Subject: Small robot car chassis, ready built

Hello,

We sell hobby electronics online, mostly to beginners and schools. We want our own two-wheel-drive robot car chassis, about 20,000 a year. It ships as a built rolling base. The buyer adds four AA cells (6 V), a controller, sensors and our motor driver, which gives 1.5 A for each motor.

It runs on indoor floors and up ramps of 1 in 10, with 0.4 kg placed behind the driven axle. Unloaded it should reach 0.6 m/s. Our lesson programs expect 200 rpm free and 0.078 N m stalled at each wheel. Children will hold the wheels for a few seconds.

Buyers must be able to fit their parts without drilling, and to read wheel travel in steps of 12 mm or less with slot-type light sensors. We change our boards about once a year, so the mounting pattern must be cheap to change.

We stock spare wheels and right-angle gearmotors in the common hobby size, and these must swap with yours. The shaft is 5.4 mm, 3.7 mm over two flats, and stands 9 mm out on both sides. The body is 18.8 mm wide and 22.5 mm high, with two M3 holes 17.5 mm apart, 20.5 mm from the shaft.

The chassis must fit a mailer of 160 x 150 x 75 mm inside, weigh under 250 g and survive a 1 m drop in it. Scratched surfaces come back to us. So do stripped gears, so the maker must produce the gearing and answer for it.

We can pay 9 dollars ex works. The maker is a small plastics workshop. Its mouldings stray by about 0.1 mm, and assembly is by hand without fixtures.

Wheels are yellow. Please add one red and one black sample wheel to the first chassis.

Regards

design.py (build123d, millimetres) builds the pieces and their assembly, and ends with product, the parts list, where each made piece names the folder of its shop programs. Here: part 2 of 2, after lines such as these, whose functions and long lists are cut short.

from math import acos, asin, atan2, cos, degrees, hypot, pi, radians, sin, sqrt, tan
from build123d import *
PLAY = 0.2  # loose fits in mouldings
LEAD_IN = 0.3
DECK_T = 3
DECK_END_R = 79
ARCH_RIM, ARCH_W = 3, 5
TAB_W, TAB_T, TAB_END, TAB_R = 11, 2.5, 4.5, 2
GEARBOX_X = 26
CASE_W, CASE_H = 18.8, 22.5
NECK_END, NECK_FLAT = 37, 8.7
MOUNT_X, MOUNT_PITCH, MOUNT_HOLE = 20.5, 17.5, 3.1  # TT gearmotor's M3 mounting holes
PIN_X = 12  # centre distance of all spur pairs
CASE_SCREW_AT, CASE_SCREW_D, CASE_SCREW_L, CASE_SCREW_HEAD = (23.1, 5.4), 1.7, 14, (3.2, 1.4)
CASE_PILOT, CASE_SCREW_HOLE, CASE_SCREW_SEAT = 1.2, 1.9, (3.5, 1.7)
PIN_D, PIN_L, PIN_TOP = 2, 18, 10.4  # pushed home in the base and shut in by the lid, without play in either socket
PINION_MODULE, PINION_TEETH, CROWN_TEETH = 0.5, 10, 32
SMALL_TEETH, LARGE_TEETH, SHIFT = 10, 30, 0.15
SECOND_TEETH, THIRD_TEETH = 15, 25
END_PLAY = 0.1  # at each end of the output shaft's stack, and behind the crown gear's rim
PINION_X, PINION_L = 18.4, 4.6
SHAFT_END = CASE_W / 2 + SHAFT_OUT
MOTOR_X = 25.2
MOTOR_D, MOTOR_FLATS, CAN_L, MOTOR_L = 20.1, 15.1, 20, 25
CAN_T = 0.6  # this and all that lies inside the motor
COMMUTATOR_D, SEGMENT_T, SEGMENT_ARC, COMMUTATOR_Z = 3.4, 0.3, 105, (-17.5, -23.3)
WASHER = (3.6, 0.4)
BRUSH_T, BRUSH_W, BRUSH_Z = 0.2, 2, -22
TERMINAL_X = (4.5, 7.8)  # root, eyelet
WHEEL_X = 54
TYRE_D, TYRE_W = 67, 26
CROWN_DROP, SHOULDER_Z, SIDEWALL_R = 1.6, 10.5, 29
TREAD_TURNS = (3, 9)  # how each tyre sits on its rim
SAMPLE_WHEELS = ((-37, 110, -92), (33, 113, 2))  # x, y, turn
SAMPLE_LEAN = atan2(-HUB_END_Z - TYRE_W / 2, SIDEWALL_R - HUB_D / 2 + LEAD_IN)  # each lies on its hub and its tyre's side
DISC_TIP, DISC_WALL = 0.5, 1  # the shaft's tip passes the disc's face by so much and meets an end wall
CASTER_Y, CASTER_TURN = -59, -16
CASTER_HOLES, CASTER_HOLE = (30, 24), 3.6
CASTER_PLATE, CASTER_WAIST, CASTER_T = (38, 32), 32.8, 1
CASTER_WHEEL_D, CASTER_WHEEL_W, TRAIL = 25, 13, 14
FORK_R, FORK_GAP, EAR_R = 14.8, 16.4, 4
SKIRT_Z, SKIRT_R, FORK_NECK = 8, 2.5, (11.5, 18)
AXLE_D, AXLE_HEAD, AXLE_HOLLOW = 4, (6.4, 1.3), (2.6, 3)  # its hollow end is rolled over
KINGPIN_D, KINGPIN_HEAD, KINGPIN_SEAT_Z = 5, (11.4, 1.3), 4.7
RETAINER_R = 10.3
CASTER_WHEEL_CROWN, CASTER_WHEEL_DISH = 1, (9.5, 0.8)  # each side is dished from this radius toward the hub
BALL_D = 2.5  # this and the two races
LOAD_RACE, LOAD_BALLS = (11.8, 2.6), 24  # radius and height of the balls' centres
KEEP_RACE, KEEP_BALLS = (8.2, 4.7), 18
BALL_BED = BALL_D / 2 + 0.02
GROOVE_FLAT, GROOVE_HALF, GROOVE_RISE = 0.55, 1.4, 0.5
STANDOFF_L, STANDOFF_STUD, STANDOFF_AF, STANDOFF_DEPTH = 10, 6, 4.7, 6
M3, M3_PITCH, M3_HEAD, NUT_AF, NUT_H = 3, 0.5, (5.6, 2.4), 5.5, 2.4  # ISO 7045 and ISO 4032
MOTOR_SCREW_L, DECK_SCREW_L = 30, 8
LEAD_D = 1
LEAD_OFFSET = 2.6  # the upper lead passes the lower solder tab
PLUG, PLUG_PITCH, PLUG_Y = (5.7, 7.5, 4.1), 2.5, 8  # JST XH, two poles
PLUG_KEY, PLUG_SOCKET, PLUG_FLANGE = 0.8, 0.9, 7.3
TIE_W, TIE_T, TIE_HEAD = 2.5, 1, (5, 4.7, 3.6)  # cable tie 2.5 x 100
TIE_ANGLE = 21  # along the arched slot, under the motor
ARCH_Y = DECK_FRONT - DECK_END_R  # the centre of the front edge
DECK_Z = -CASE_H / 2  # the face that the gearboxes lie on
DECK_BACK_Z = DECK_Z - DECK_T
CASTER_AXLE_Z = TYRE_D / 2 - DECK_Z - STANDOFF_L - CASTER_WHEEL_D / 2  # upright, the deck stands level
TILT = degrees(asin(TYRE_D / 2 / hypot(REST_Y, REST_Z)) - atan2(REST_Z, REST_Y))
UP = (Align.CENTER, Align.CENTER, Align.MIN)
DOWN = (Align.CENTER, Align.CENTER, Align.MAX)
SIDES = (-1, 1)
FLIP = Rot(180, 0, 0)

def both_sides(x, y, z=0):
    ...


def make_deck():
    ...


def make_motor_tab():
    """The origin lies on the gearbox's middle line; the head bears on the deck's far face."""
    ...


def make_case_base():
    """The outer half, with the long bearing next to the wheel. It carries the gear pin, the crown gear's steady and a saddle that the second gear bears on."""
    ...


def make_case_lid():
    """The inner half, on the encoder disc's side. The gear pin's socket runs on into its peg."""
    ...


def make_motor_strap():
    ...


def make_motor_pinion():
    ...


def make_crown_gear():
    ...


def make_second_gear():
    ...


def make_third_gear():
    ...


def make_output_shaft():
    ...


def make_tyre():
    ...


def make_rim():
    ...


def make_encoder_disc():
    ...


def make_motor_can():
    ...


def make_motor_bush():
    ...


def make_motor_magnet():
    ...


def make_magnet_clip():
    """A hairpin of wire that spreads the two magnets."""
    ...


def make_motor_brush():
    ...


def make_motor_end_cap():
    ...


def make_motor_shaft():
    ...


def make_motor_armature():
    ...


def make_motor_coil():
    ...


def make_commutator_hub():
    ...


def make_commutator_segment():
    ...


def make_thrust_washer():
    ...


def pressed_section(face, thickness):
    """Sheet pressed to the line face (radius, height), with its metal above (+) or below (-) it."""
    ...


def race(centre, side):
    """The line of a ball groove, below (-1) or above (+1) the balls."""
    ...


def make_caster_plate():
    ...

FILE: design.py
def make_caster_fork():
    crown_z, keep_z = LOAD_RACE[1] + BALL_BED, KEEP_RACE[1] - BALL_BED - CASTER_T
    face = [(KEEP_RACE[0] - BALL_BED, keep_z), (KEEP_RACE[0] + GROOVE_FLAT, keep_z), (LOAD_RACE[0] - BALL_BED, crown_z), (FORK_R - SKIRT_R, crown_z)]
    top = CASTER_AXLE_Z + EAR_R
    with BuildPart() as fork:
        for inset, mode in ((0, Mode.ADD), (CASTER_T, Mode.SUBTRACT)):  # the skirt, which closes in to two flat legs
            with BuildSketch(Plane.XZ) as bowl:
                Polygon((0, crown_z + inset), (FORK_R - inset, crown_z + inset), (FORK_R - inset, SKIRT_Z), (FORK_NECK[0] - inset, FORK_NECK[1]), (FORK_GAP / 2 + CASTER_T / 2 - inset, top + 1), (0, top + 1), align=None)
                fillet(bowl.vertices().group_by(Axis.X)[-1].sort_by(Axis.Y)[0], SKIRT_R - inset)
            revolve(axis=Axis.Z, mode=mode)
            with Locations((0, -FORK_R, SKIRT_Z - CASTER_T - inset)):
                Box(FORK_GAP + 2 * (CASTER_T - inset), 2 * FORK_R - 2 * EAR_R, top, align=UP, mode=mode)
        with BuildSketch(Plane.YZ):  # their outline from the side
            Polygon((-FORK_R, 0), (FORK_R + 1, 0), (FORK_R + 1, SKIRT_Z - 1), (-FORK_R, SKIRT_Z - 1), align=None)
            with BuildSketch(mode=Mode.PRIVATE) as leg:
                with Locations((-TRAIL, CASTER_AXLE_Z)):
                    Circle(EAR_R)
                heel = -sqrt(FORK_R**2 - (FORK_GAP / 2 + CASTER_T) ** 2)
                Polygon((heel, SKIRT_Z - 1), (EAR_R, SKIRT_Z - 1), (0, SKIRT_Z), align=None)
                make_hull()
            add(leg.sketch)
        extrude(amount=FORK_R + 1, both=True, mode=Mode.INTERSECT)
        Cylinder(face[-1][0], 2 * (crown_z + CASTER_T), mode=Mode.SUBTRACT)
        revolve(pressed_section(face, CASTER_T), Axis.Z)
        with Locations((0, -TRAIL, CASTER_AXLE_Z)):
            Cylinder(AXLE_D / 2, 2 * FORK_R, rotation=(0, 90, 0), mode=Mode.SUBTRACT)
    return fork.part


def make_caster_retainer():
    face = [(KINGPIN_D / 2, KINGPIN_SEAT_Z), (KINGPIN_HEAD[0] / 2 + LEAD_IN, KINGPIN_SEAT_Z), *race(KEEP_RACE, 1), (RETAINER_R, KEEP_RACE[1] + PLAY)]
    with BuildPart() as retainer:
        revolve(pressed_section(face, CASTER_T), Axis.Z)
    return retainer.part


def set_rivet(diameter, grip, head, tail):
    """A rivet as set, about z = 0: the head (diameter, height) above the grip, the tail below it."""
    with BuildPart() as rivet:
        with Locations((0, 0, grip / 2)):
            Cylinder(head[0] / 2, head[1], align=UP)
        with Locations((0, 0, -grip / 2)):
            Cylinder(tail[0] / 2, tail[1], align=DOWN)
        Cylinder(diameter / 2, grip)
        ends = rivet.edges().group_by(Axis.Z)
        fillet(ends[0] + ends[-1], 0.8 * min(head[1], tail[1]))
    return rivet.part


def make_caster_kingpin():
    return set_rivet(KINGPIN_D, 2 * CASTER_T, KINGPIN_HEAD, (1.5 * KINGPIN_D, KINGPIN_HEAD[1]))


def make_caster_axle():
    grip = FORK_GAP + 2 * CASTER_T
    with BuildPart() as axle:
        add(set_rivet(AXLE_D, grip, AXLE_HEAD, AXLE_HEAD))
        with Locations((0, 0, grip / 2 + AXLE_HEAD[1])):
            CounterSinkHole(AXLE_HOLLOW[0] / 2, AXLE_HOLLOW[0] / 2 + LEAD_IN, AXLE_HOLLOW[1])
    return axle.part


def make_caster_ball():
    with BuildPart() as ball:
        Sphere(BALL_D / 2)
    return ball.part


def make_caster_wheel():
    radius, half, hub = CASTER_WHEEL_D / 2, CASTER_WHEEL_W / 2, FORK_GAP / 2 - PLAY
    bore = (AXLE_D + PLAY) / 2
    with BuildPart() as wheel:
        with BuildSketch(Plane.XZ) as section:
            with BuildLine():
                side = [(radius - CASTER_WHEEL_CROWN, half), (CASTER_WHEEL_DISH[0], half), (EAR_R, half - CASTER_WHEEL_DISH[1]), (EAR_R - CASTER_T / 2, hub), (bore, hub)]
                ThreePointArc((side[0][0], -half), (radius, 0), side[0])
                Polyline(*side, *[(r, -z) for r, z in reversed(side)])
            make_face()
            fillet(section.vertices().group_by(Axis.X)[-1], CASTER_WHEEL_CROWN)
        revolve(axis=Axis.Z)
    return wheel.part


# ---------------------------------------------------------------- standard parts


def pan_screw(diameter, length, head, point):
    with BuildPart() as screw:
        Cylinder(head[0] / 2, head[1], align=UP)
        fillet(screw.edges().group_by(Axis.Z)[-1], 0.2 * head[0])
        Cylinder(diameter / 2, length, align=DOWN)
        chamfer(screw.edges().group_by(Axis.Z)[0], point)
        for turn in (0, 90):  # cross recess
            with BuildSketch(Plane.XZ.rotated((0, 0, turn))):
                Polygon((0, 0.2 * head[1]), (0.27 * head[0], head[1]), (-0.27 * head[0], head[1]), align=None)
            extrude(amount=0.06 * head[0], both=True, mode=Mode.SUBTRACT)
    return screw.part


def make_motor_screw():
    return pan_screw(M3, MOTOR_SCREW_L, M3_HEAD, LEAD_IN)


def make_deck_screw():
    return pan_screw(M3, DECK_SCREW_L, M3_HEAD, LEAD_IN)


def make_case_screw():
    return pan_screw(CASE_SCREW_D, CASE_SCREW_L, CASE_SCREW_HEAD, CASE_SCREW_D / 3)


def hexagon(across_flats, height):
    with BuildPart() as prism:
        Cylinder(0.59 * across_flats, height, align=UP)
        chamfer(prism.edges().filter_by(GeomType.CIRCLE), 0.08 * across_flats)
        with BuildSketch():
            RegularPolygon(across_flats / 2, 6, major_radius=False)
        extrude(amount=height, mode=Mode.INTERSECT)
    return prism.part


def make_nut():
    with BuildPart() as nut:
        add(hexagon(NUT_AF, NUT_H))
        Hole(M3 / 2)
    return nut.part


def make_standoff():
    """The stud points down from z = 0."""
    with BuildPart() as standoff:
        add(hexagon(STANDOFF_AF, STANDOFF_L))
        with Locations((0, 0, STANDOFF_L)):
            Cylinder(M3 / 2, STANDOFF_DEPTH, align=DOWN, mode=Mode.SUBTRACT)
        Cylinder(M3 / 2, STANDOFF_STUD, align=DOWN)
        chamfer(standoff.edges().group_by(Axis.Z)[0], LEAD_IN)
    return standoff.part


def make_gear_pin():
    with BuildPart() as pin:
        Cylinder(PIN_D / 2, PIN_L, align=UP)
        chamfer(pin.edges().filter_by(GeomType.CIRCLE), PLAY)
    return pin.part


def make_lead_plug():
    width, length, height = PLUG
    with BuildPart() as plug:
        Box(width, length, height, align=UP)
        with Locations((0, (length - PLUG_KEY) / 2, 0)):  # finger flange
            Box(PLUG_FLANGE, PLUG_KEY, height, align=UP)
        with Locations((0, 0, height)):  # key ribs
            with GridLocations(PLUG_PITCH + PLUG_KEY, 0, 2, 1):
                Box(PLUG_KEY, length, PLUG_KEY, align=UP)
        with Locations((0, -length / 2, height / 2)):  # sockets
            with GridLocations(PLUG_PITCH, 0, 2, 1):
                Box(PLUG_SOCKET, length, PLUG_SOCKET, mode=Mode.SUBTRACT)
    return plug.part


def make_cable_tie():
    """As drawn tight round the deck's front rim and two leads, which run along x under it; its tail is cut off."""
    with BuildPart() as tie:
        with BuildSketch(Plane.YZ):
            with Locations((0, (DECK_T - LEAD_D) / 2)):
                RectangleRounded(ARCH_RIM + 2 * TIE_T, DECK_T + LEAD_D + 2 * TIE_T, TIE_T)
                Rectangle(ARCH_RIM, DECK_T + LEAD_D, mode=Mode.SUBTRACT)
        extrude(amount=TIE_W / 2, both=True)
        with Locations((0, -ARCH_RIM / 2, -LEAD_D)):
            Box(TIE_HEAD[1], TIE_HEAD[0], TIE_HEAD[2], align=DOWN)
        fillet(tie.edges().group_by(Axis.Z)[0], TIE_T / 3)
    return tie.part


# ---------------------------------------------------------------- places

CHASSIS = Pos(0, 0, TYRE_D / 2) * Rot(TILT, 0, 0)
GEARBOXES = [CHASSIS * Plane((side * GEARBOX_X, 0, 0), x_dir=(0, 1, 0), z_dir=(-side, 0, 0)).location for side in SIDES]
MOTORS = [box * Plane((MOTOR_X, 0, 0), x_dir=(0, -1, 0), z_dir=(-1, 0, 0)).location for box in GEARBOXES]
WHEELS = [box * FLIP * Pos(0, 0, WHEEL_X - GEARBOX_X) for box in GEARBOXES]
SAMPLES = [Pos(x, y, SIDEWALL_R * sin(SAMPLE_LEAN) + TYRE_W / 2 * cos(SAMPLE_LEAN)) * Rot(degrees(SAMPLE_LEAN), 0, turn) for x, y, turn in SAMPLE_WHEELS]
MOUNTS = [box * FLIP * Pos(spot) for box in GEARBOXES for spot in both_sides(MOUNT_X, MOUNT_PITCH / 2)]
CASTER = CHASSIS * Pos(0, CASTER_Y, DECK_Z + STANDOFF_L)
CORNERS = [CASTER * spot for spot in GridLocations(*CASTER_HOLES, 2, 2)]
FORK = CASTER * Rot(0, 0, CASTER_TURN)
CASTER_AXLE = FORK * Pos(0, -TRAIL, CASTER_AXLE_Z) * Rot(0, 90, 0)
PLUGS = [Pos(side * GEARBOX_X, PLUG_Y, 0) for side in SIDES]
TIES = {side: CHASSIS * Pos(0, ARCH_Y, DECK_BACK_Z) * Rot(0, 0, -side * TIE_ANGLE) * Pos(0, DECK_END_R - ARCH_RIM / 2, 0) for side in SIDES}


def at(frame, x=0, y=0, z=0):
    return [round(v, 4) for v in (frame * Pos(x, y, z)).position]


def way(frame, x=0, y=0, z=0):
    return [round(v, 6) for v in (frame * Pos(x, y, z)).position - frame.position]


if __name__ == "__main__":
    tab, base, lid, strap = make_motor_tab(), make_case_base(), make_case_lid(), make_motor_strap()
    pinion, crown, second, third, output = make_motor_pinion(), make_crown_gear(), make_second_gear(), make_third_gear(), make_output_shaft()
    rim, tyre, disc = make_rim(), make_tyre(), make_encoder_disc()
    can, bush, magnet, clip, end_cap, brush = make_motor_can(), make_motor_bush(), make_motor_magnet(), make_magnet_clip(), make_motor_end_cap(), make_motor_brush()
    shaft, armature, coil, hub, segment, washer = make_motor_shaft(), make_motor_armature(), make_motor_coil(), make_commutator_hub(), make_commutator_segment(), make_thrust_washer()
    ball, standoff, nut, pin, plug = make_caster_ball(), make_standoff(), make_nut(), make_gear_pin(), make_lead_plug()
    tie = make_cable_tie()
    motor_screw, deck_screw, case_screw = make_motor_screw(), make_deck_screw(), make_case_screw()
    assembly = Compound(children=[
        CHASSIS * Pos(0, 0, DECK_BACK_Z) * make_deck(),  # Deck-1
        *[CHASSIS * Plane((side * GEARBOX_X + face * (CASE_W + TAB_T) / 2, MOUNT_X, 0), x_dir=(0, 1, 0), z_dir=(1, 0, 0)).location * tab for side in SIDES for face in SIDES],  # Motor tab
        *[box * FLIP * base for box in GEARBOXES],  # Case base
        *[box * lid for box in GEARBOXES],  # Case lid
        *[box * Pos(spot) * case_screw for box in GEARBOXES for spot in both_sides(*CASE_SCREW_AT, CASE_W / 2 - CASE_SCREW_SEAT[1])],  # Case screw
        *[box * Pos(PIN_X, 0, PIN_TOP - PIN_L) * pin for box in GEARBOXES],  # Gear pin
        *[box * Pos(PIN_X, 0, 0) * crown for box in GEARBOXES],  # Crown gear
        *[box * second for box in GEARBOXES],  # Second gear
        *[box * Pos(PIN_X, 0, 0) * third for box in GEARBOXES],  # Third gear
        *[box * output for box in GEARBOXES],  # Output shaft
        *[box * strap for box in GEARBOXES],  # Motor strap
        *[motor * Pos(0, 0, MOTOR_X - PINION_X - PINION_L) * Rot(0, 0, 90) * pinion for motor in MOTORS],  # Motor pinion
        *[motor * can for motor in MOTORS],  # Motor can
        *[motor * bush for motor in MOTORS],  # Motor bush
        *[motor * Rot(0, 0, turn) * magnet for motor in MOTORS for turn in (0, 180)],  # Motor magnet
        *[motor * clip for motor in MOTORS],  # Magnet clip
        *[motor * end_cap for motor in MOTORS],  # Motor end cap
        *[motor * Pos(0, 0, BRUSH_Z) * Rot(0, turn, 0) * brush for motor in MOTORS for turn in (0, 180)],  # Motor brush
        *[motor * shaft for motor in MOTORS],  # Motor shaft
        *[motor * armature for motor in MOTORS],  # Motor armature
        *[motor * spot * coil for motor in MOTORS for spot in PolarLocations(0, 3)],  # Motor coil
        *[motor * hub for motor in MOTORS],  # Commutator hub
        *[motor * spot * segment for motor in MOTORS for spot in PolarLocations(0, 3, start_angle=90 - SEGMENT_ARC / 2)],  # Commutator segment
        *[motor * Pos(0, 0, z) * washer for motor in MOTORS for z in (-CAN_T - END_PLAY - WASHER[1], COMMUTATOR_Z[1] - WASHER[1])],  # Thrust washer
        *[box * Pos(0, 0, SHAFT_END - DISC_TIP) * FLIP * disc for box in GEARBOXES],  # Encoder disc
        *[wheel * rim for wheel in WHEELS],  # Rim
        SAMPLES[0] * rim,  # Red rim-1
        SAMPLES[1] * rim,  # Black rim-1
        *[wheel * Rot(0, 0, turn) * tyre for wheel, turn in zip(WHEELS, TREAD_TURNS)],  # Tyre
        *[sample * tyre for sample in SAMPLES],  # Tyre
        *[mount * Pos(0, 0, CASE_W / 2 + TAB_T) * motor_screw for mount in MOUNTS],  # Motor screw
        *[mount * Pos(0, 0, -CASE_W / 2 - TAB_T - NUT_H) * Rot(0, 0, 90) * nut for mount in MOUNTS],  # Nut
        *[corner * FLIP * standoff for corner in CORNERS],  # Standoff
        *[corner * Pos(0, 0, -STANDOFF_L - DECK_T) * FLIP * deck_screw for corner in CORNERS],  # Deck screw
        *[corner * Pos(0, 0, CASTER_T) * nut for corner in CORNERS],  # Nut
        CASTER * make_caster_plate(),  # Caster plate-1
        CASTER * make_caster_retainer(),  # Caster retainer-1
        CASTER * Pos(0, 0, KINGPIN_SEAT_Z) * make_caster_kingpin(),  # Caster kingpin-1
        *[CASTER * Pos(0, 0, z) * spot * ball for (radius, z), count in ((LOAD_RACE, LOAD_BALLS), (KEEP_RACE, KEEP_BALLS)) for spot in PolarLocations(radius, count)],  # Caster ball
        FORK * make_caster_fork(),  # Caster fork-1
        CASTER_AXLE * make_caster_axle(),  # Caster axle-1
        CASTER_AXLE * make_caster_wheel(),  # Caster wheel-1
        *[spot * plug for spot in PLUGS],  # Lead plug
        *[spot * tie for spot in TIES.values()],  # Cable tie
    ])

    MOTOR = "small brushed DC motor 130, knurled shaft 2 x 8, 6 V, 9600 rpm, 0.16 A idle, 1.5 A stalled"
    SWIVEL_CASTER = "swivel castor, top plate 38 x 32, 25 x 13 nylon, 10 kg"
    # Each wheel should run free at 200 rpm and stall at 0.078 N m. The present motor misses both: at 6 V its speed falls just short,
    # and it stalls at 0.34 N m before gear losses and 1.5 A, which it bears for seconds only. The new winding must mend that.
    # For steady running the wheel is rated at a quarter of 0.078 N m: 150 rpm, 0.5 A, 1 W in the winding.
    RATED_TORQUE, STALL_TORQUE, FREE_SPEED = 0.02, 0.078, 1200
    NAMES = ("left", "right")
    TRIP, SWING = 140, 35
    CASTER_RUN = degrees(2 * (TRIP - SWING) / CASTER_WHEEL_D)

    def made(folder, material, finish, **more):
        return {"folder": folder, "material": material, "finish": finish, **more}

    def part_of(unit, material, finish, grams, **more):
        return {"bought": unit, "material": material, "finish": finish, "grams": grams, **more}

    def copies(piece, each, unit):
        """The copies of a piece that belong to one unit, counted from 1."""
        return [f"{piece}-{each * (unit - 1) + k + 1}" for k in range(each)]

    def rotor(n):
        return [f"Motor shaft-{n}", f"Motor armature-{n}", f"Commutator hub-{n}", *copies("Motor coil", 3, n), *copies("Commutator segment", 3, n), *copies("Thrust washer", 2, n)]

    def stator(n):
        return [f"Motor can-{n}", f"Motor bush-{n}", f"Magnet clip-{n}", f"Motor end cap-{n}", *copies("Motor magnet", 2, n), *copies("Motor brush", 2, n)]

    def put(names, direction=None, travel=0):
        return {"put": names if isinstance(names, list) else [names], **({"from": direction, "travel": travel} if direction else {})}

    def lead(side, terminal):
        """From a solder tab down the motor's flat, through the arched slot, under the cable tie and back to the plug."""
        x = side * (GEARBOX_X - (MOTOR_FLATS / 2 + NECK_FLAT) / 2)
        y = MOTOR_X - BRUSH_Z
        run = y - LEAD_OFFSET * (terminal > 0)
        down = way(CHASSIS, z=-1)
        points = [["frame", at(CHASSIS, x, y, terminal * TERMINAL_X[1]), down]]
        if terminal > 0:
            points.append(["frame", at(CHASSIS, x, run, -1), down])
        points.append(["frame", at(CHASSIS, x, run, DECK_Z - DECK_T / 2), down])
        points.append(["frame", at(TIES[side], 0, -terminal * LEAD_D / 2, -LEAD_D / 2), way(TIES[side], x=side)])
        points.append(["frame", [side * (GEARBOX_X - terminal * PLUG_PITCH / 2), PLUG_Y + PLUG[1] / 2, PLUG[2] / 2], [0, -1, 0]])
        return {"d": LEAD_D, "finish": "black plastic" if terminal > 0 else "red plastic", "through": points}

    bodies = {"frame": ["Deck-1"], "caster fork": ["Caster fork-1", "Caster axle-1"], "caster wheel": ["Caster wheel-1"], "samples": ["Red rim-1", "Black rim-1", "Tyre-3", "Tyre-4"]}
    joints, couples, joins, drives, order = [], [], [], [], []
    for n, (name, box) in enumerate(zip(NAMES, GEARBOXES), 1):
        inward, outward, along = way(box, z=1), way(box, z=-1), way(box, x=1)
        wheel, third_gear, second_gear, crown_gear, rotor_body = [f"{name} {part}" for part in ("wheel", "third gear", "second gear", "crown gear", "rotor")]
        bodies |= {
            wheel: [f"Output shaft-{n}", f"Rim-{n}", f"Tyre-{n}", f"Encoder disc-{n}"],
            third_gear: [f"Third gear-{n}"],
            second_gear: [f"Second gear-{n}"],
            crown_gear: [f"Crown gear-{n}"],
            rotor_body: [*rotor(n), f"Motor pinion-{n}"],
        }
        joints += [
            {"name": body, "type": "hinge", "on": "frame", "moves": body, "at": at(box, x), "axis": axis}
            for body, x, axis in ((wheel, 0, [-1, 0, 0]), (third_gear, PIN_X, [-1, 0, 0]), (second_gear, 0, [-1, 0, 0]), (crown_gear, PIN_X, [-1, 0, 0]), (rotor_body, MOTOR_X, along))
        ]
        couples += [
            {"follows": third_gear, "drive": wheel, "ratio": -LARGE_TEETH / SMALL_TEETH, "between": [f"Third gear-{n}", f"Output shaft-{n}"]},
            {"follows": second_gear, "drive": third_gear, "ratio": -THIRD_TEETH / SECOND_TEETH, "between": [f"Second gear-{n}", f"Third gear-{n}"]},
            {"follows": crown_gear, "drive": second_gear, "ratio": -LARGE_TEETH / SMALL_TEETH, "between": [f"Crown gear-{n}", f"Second gear-{n}"]},
            {"follows": rotor_body, "drive": crown_gear, "ratio": SIDES[n - 1] * CROWN_TEETH / PINION_TEETH, "between": [f"Motor pinion-{n}", f"Crown gear-{n}"]},
        ]
        joins += [  # knurl and crush ribs are drawn as made, so they reach into what they grip
            [f"Motor pinion-{n}", f"Motor shaft-{n}", "press"],
            [f"Gear pin-{n}", f"Case base-{n}", "press"],
            [f"Motor strap-{n}", f"Case base-{n}", "snap"],
            [f"Motor strap-{n}", f"Case lid-{n}", "snap"],
            [f"Encoder disc-{n}", f"Output shaft-{n}", "press"],
            [f"Rim-{n}", f"Output shaft-{n}", "press"],
            [f"Tyre-{n}", f"Rim-{n}", "press"],  # stretched over the lips into two grooves
            [f"Cable tie-{n}", "Deck-1", "tie"],
        ]
        drives.append({"joint": wheel, "by": [f"Motor can-{n}", f"Motor shaft-{n}"], "rated": RATED_TORQUE, "peak": STALL_TORQUE, "speed": FREE_SPEED, "brake": False})
        order += [
            {"group": f"{name} motor", "steps": [put([*stator(n), *rotor(n)]), put(f"Motor pinion-{n}", way(box, x=-1), 10)]},
            {"group": f"{name} gearmotor", "steps": [  # teeth and bores are greased before the lid goes on; the grease isn't drawn
                put(f"Case base-{n}"),
                *[put(f"{piece}-{n}", inward, 35) for piece in ("Gear pin", "Crown gear", "Second gear", "Third gear", "Output shaft", "Case lid")],
                put(copies("Case screw", 2, n), inward, 20),
                put(f"@{name} motor", along, 30),
                put(f"Motor strap-{n}", along, 30),
                put(f"Encoder disc-{n}", inward, 10),
            ]},
            {"group": f"{name} wheel", "steps": [put(f"Rim-{n}"), put(f"Tyre-{n}", outward, 30)]},
        ]
    up, down = way(CHASSIS, z=1), way(CHASSIS, z=-1)
    caster = ["Caster plate-1", "Caster retainer-1", "Caster kingpin-1", "Caster fork-1", "Caster axle-1", "Caster wheel-1", *copies("Caster ball", LOAD_BALLS + KEEP_BALLS, 1)]
    order += [put("Deck-1"), put(copies("Motor tab", 4, 1), down, 40)]
    for n, (name, box) in enumerate(zip(NAMES, GEARBOXES), 1):
        order.append(put(f"@{name} gearmotor", up, 40))
        for nut_copy, screw_copy in list(zip(copies("Nut", 2, n), copies("Motor screw", 2, n)))[:: SIDES[n - 1]]:  # the one next to the deck first
            order += [put(nut_copy, up, 30), put(screw_copy, way(box, z=-1), 35)]
    order += [
        put(copies("Standoff", 4, 1), up, 10),
        put(copies("Deck screw", 4, 1), down, 15),
        put(caster, up, 15),
        *[{"put": copies("Nut", 2, pair), "path": [way(CHASSIS, z=STANDOFF_STUD), way(CHASSIS, x=side * 20)]} for pair, side in zip((3, 4), SIDES)],
        *[put(f"@{name} wheel", way(box, z=-1), 15) for name, box in zip(NAMES, GEARBOXES)],
        put(copies("Lead plug", 2, 1), [0, 1, 0], 60),  # with their leads, which are then soldered to the motors
        {"put": copies("Cable tie", 2, 1), "in_place": "tied"},
        put(["Red rim-1", "Black rim-1"], [0, 0, 1], 30),
        put(copies("Tyre", 2, 2), way(SAMPLES[0], z=1), 30),
    ]

    product = {
        "name": "Mini two-wheel-drive robot chassis",
        "yearly": 20000,
        "pieces": {
            "Deck": made("deck", "acrylic", "#b8985a plastic"),
            "Motor tab": made("motor_tab", "acrylic", "clear"),
            "Case base": made("case_base", "ABS", "#f5d800 plastic"),
            "Case lid": made("case_lid", "ABS", "#f5d800 plastic"),
            "Motor strap": made("motor_strap", "PP", "clear", flexible=True),
            "Motor pinion": made("motor_pinion", "PA6", "white plastic"),
            "Crown gear": made("crown_gear", "acetal (POM)", "white plastic"),
            "Second gear": made("second_gear", "PA6", "white plastic"),
            "Third gear": made("third_gear", "acetal (POM)", "white plastic"),
            "Output shaft": made("output_shaft", "acetal (POM)", "white plastic"),
            "Rim": made("rim", "ABS", "#f0cf00 plastic"),
            "Red rim": made("rim", "ABS", "#c0202c plastic"),
            "Black rim": made("rim", "ABS", "black plastic"),
            "Tyre": made("tyre", "rubber NR", "black rubber"),
            "Encoder disc": made("encoder_disc", "ABS", "black plastic"),
            "Motor can": part_of(MOTOR, "steel", "zinc steel", 6.5),
            "Motor bush": part_of(MOTOR, "sintered bronze", "bronze", 0.2),
            "Motor magnet": part_of(MOTOR, "ferrite", "dark grey plastic", 2),
            "Magnet clip": part_of(MOTOR, "spring steel", "steel", 0.08),
            "Motor end cap": part_of(MOTOR, "PA6", "black plastic", 1),
            "Motor brush": part_of(MOTOR, "phosphor bronze", "copper", 0.05),
            "Motor shaft": part_of(MOTOR, "steel", "steel", 0.9),
            "Motor armature": part_of(MOTOR, "electrical steel M400-50A", "steel", 3.4),
            "Motor coil": part_of(MOTOR, "copper", "copper", 0.45),
            "Commutator hub": part_of(MOTOR, "PA6", "black plastic", 0.07),
            "Commutator segment": part_of(MOTOR, "copper", "copper", 0.06),
            "Thrust washer": part_of(MOTOR, "brass", "brass", 0.02),
            "Caster plate": part_of(SWIVEL_CASTER, "steel", "zinc steel", 8.2),
            "Caster fork": part_of(SWIVEL_CASTER, "steel", "zinc steel", 8.9),
            "Caster retainer": part_of(SWIVEL_CASTER, "steel", "zinc steel", 2.5),
            "Caster kingpin": part_of(SWIVEL_CASTER, "steel", "zinc steel", 1.7),
            "Caster ball": part_of(SWIVEL_CASTER, "steel", "steel", 0.064),
            "Caster axle": part_of(SWIVEL_CASTER, "steel", "zinc steel", 2.2),
            "Caster wheel": part_of(SWIVEL_CASTER, "PA6", "white plastic", 6.7),
            "Gear pin": {"bought": f"ISO2338 {PIN_D}x{PIN_L}"},
            "Case screw": {"bought": f"TAPPING {CASE_SCREW_D}x{CASE_SCREW_L}"},
            # The M3 screws and nuts are plain and go in dry. 0.1 N m clamps each with about 170 N, which the acrylic bears for good.
            "Motor screw": {"bought": f"ISO7045 M3x{MOTOR_SCREW_L}", "finish": "zinc steel"},
            "Deck screw": {"bought": f"ISO7045 M3x{DECK_SCREW_L}", "finish": "zinc steel"},
            "Nut": {"bought": "ISO4032 M3", "finish": "zinc steel"},
            "Standoff": part_of("brass pillar M3 x 10 + 6, 4.7 across flats", "brass", "brass", 1.6, threads=[
                {"male": True, "d": M3, "pitch": M3_PITCH, "from": [0, 0, -1.5 * M3_PITCH], "to": [0, 0, -STANDOFF_STUD]},
                {"male": False, "d": M3, "pitch": M3_PITCH, "from": [0, 0, STANDOFF_L], "to": [0, 0, STANDOFF_L - STANDOFF_DEPTH]},
            ]),
            "Lead plug": part_of("JST XH plug, 2 poles, keyed, 250 V 3 A", "PA6", "white plastic", 0.2),  # without its crimped contacts
            "Cable tie": part_of("nylon zip tie, 2.5 wide and 100 long, 80 N", "PA6", "black plastic", 0.15),
        },
        "bodies": bodies,
        "joins": [*joins, ["Tyre-3", "Red rim-1", "press"], ["Tyre-4", "Black rim-1", "press"]],  # stretched on too
        "joints": [
            *joints,
            # in use the floor's drag turns the fork
            {"name": "caster swivel", "type": "hinge", "on": "frame", "moves": "caster fork", "at": at(CASTER, z=LOAD_RACE[1]), "axis": up, "holds_by": "load"},
            {"name": "caster roll", "type": "hinge", "on": "caster fork", "moves": "caster wheel", "at": at(CASTER_AXLE), "axis": way(CASTER_AXLE, z=1)},
            {"name": "samples", "type": "slide", "on": "frame", "moves": "samples", "at": at(SAMPLES[0]), "axis": [0, 1, 0], "range": [0, TRIP], "loose": True},
        ],
        "couples": couples,
        "drives": drives,
        "rolls": {"along": [0, 1, 0], "wheels": [["left wheel", "Tyre-1"], ["right wheel", "Tyre-2"]]},
        "tools": [{"on": "Deck-1", "at": at(CHASSIS, 0, CASTER_Y / 2, DECK_BACK_Z), "payload_kg": 0.4}],
        "beside": ["Red rim-1", "Black rim-1", "Tyre-3", "Tyre-4"],
        # Supply: one rail of 6 V (3 to 6), 3 A with both motors stalled. The chassis is sold bare: four AA cells, the on/off
        # switch and a resettable fuse in their positive lead, a dual H-bridge of 1.5 A a channel and the controller are the buyer's.
        # Left motor: bridge channel A, Lead plug-1, a red and a black lead of AWG 26 (2.2 A) to its two solder tabs.
        # Right motor: bridge channel B, Lead plug-2, a like pair. The bridge brakes by shorting a motor.
        # A cable tie round the deck's front rim takes the pull off each pair's solder joints.
        # Encoders: the discs are fitted; their slot sensors, which go in the deck's windows, are the buyer's.
        "cables": [lead(side, terminal) for side in SIDES for terminal in SIDES],
        "order": order,
        "show": [
            {"move": {"roll": -SWING, "samples": SWING, "caster swivel": 180 - CASTER_TURN}, "seconds": 1},
            {"move": {"roll": -TRIP, "samples": TRIP, "caster roll": CASTER_RUN}, "seconds": 2},
            {"move": {"roll": SWING - TRIP, "samples": TRIP - SWING, "caster swivel": 360 - CASTER_TURN}, "seconds": 1},
            {"move": {"roll": 0, "samples": 0, "caster roll": 2 * CASTER_RUN}, "seconds": 2},
        ],
        "carries": [{"on": ["Deck-1"], "newtons": 4}],
        "spec": {
            "grams": 205,
            "volts": 6,
            "loads": [{"joint": f"{name} wheel", "newton_metres": STALL_TORQUE} for name in NAMES],
        },
    }
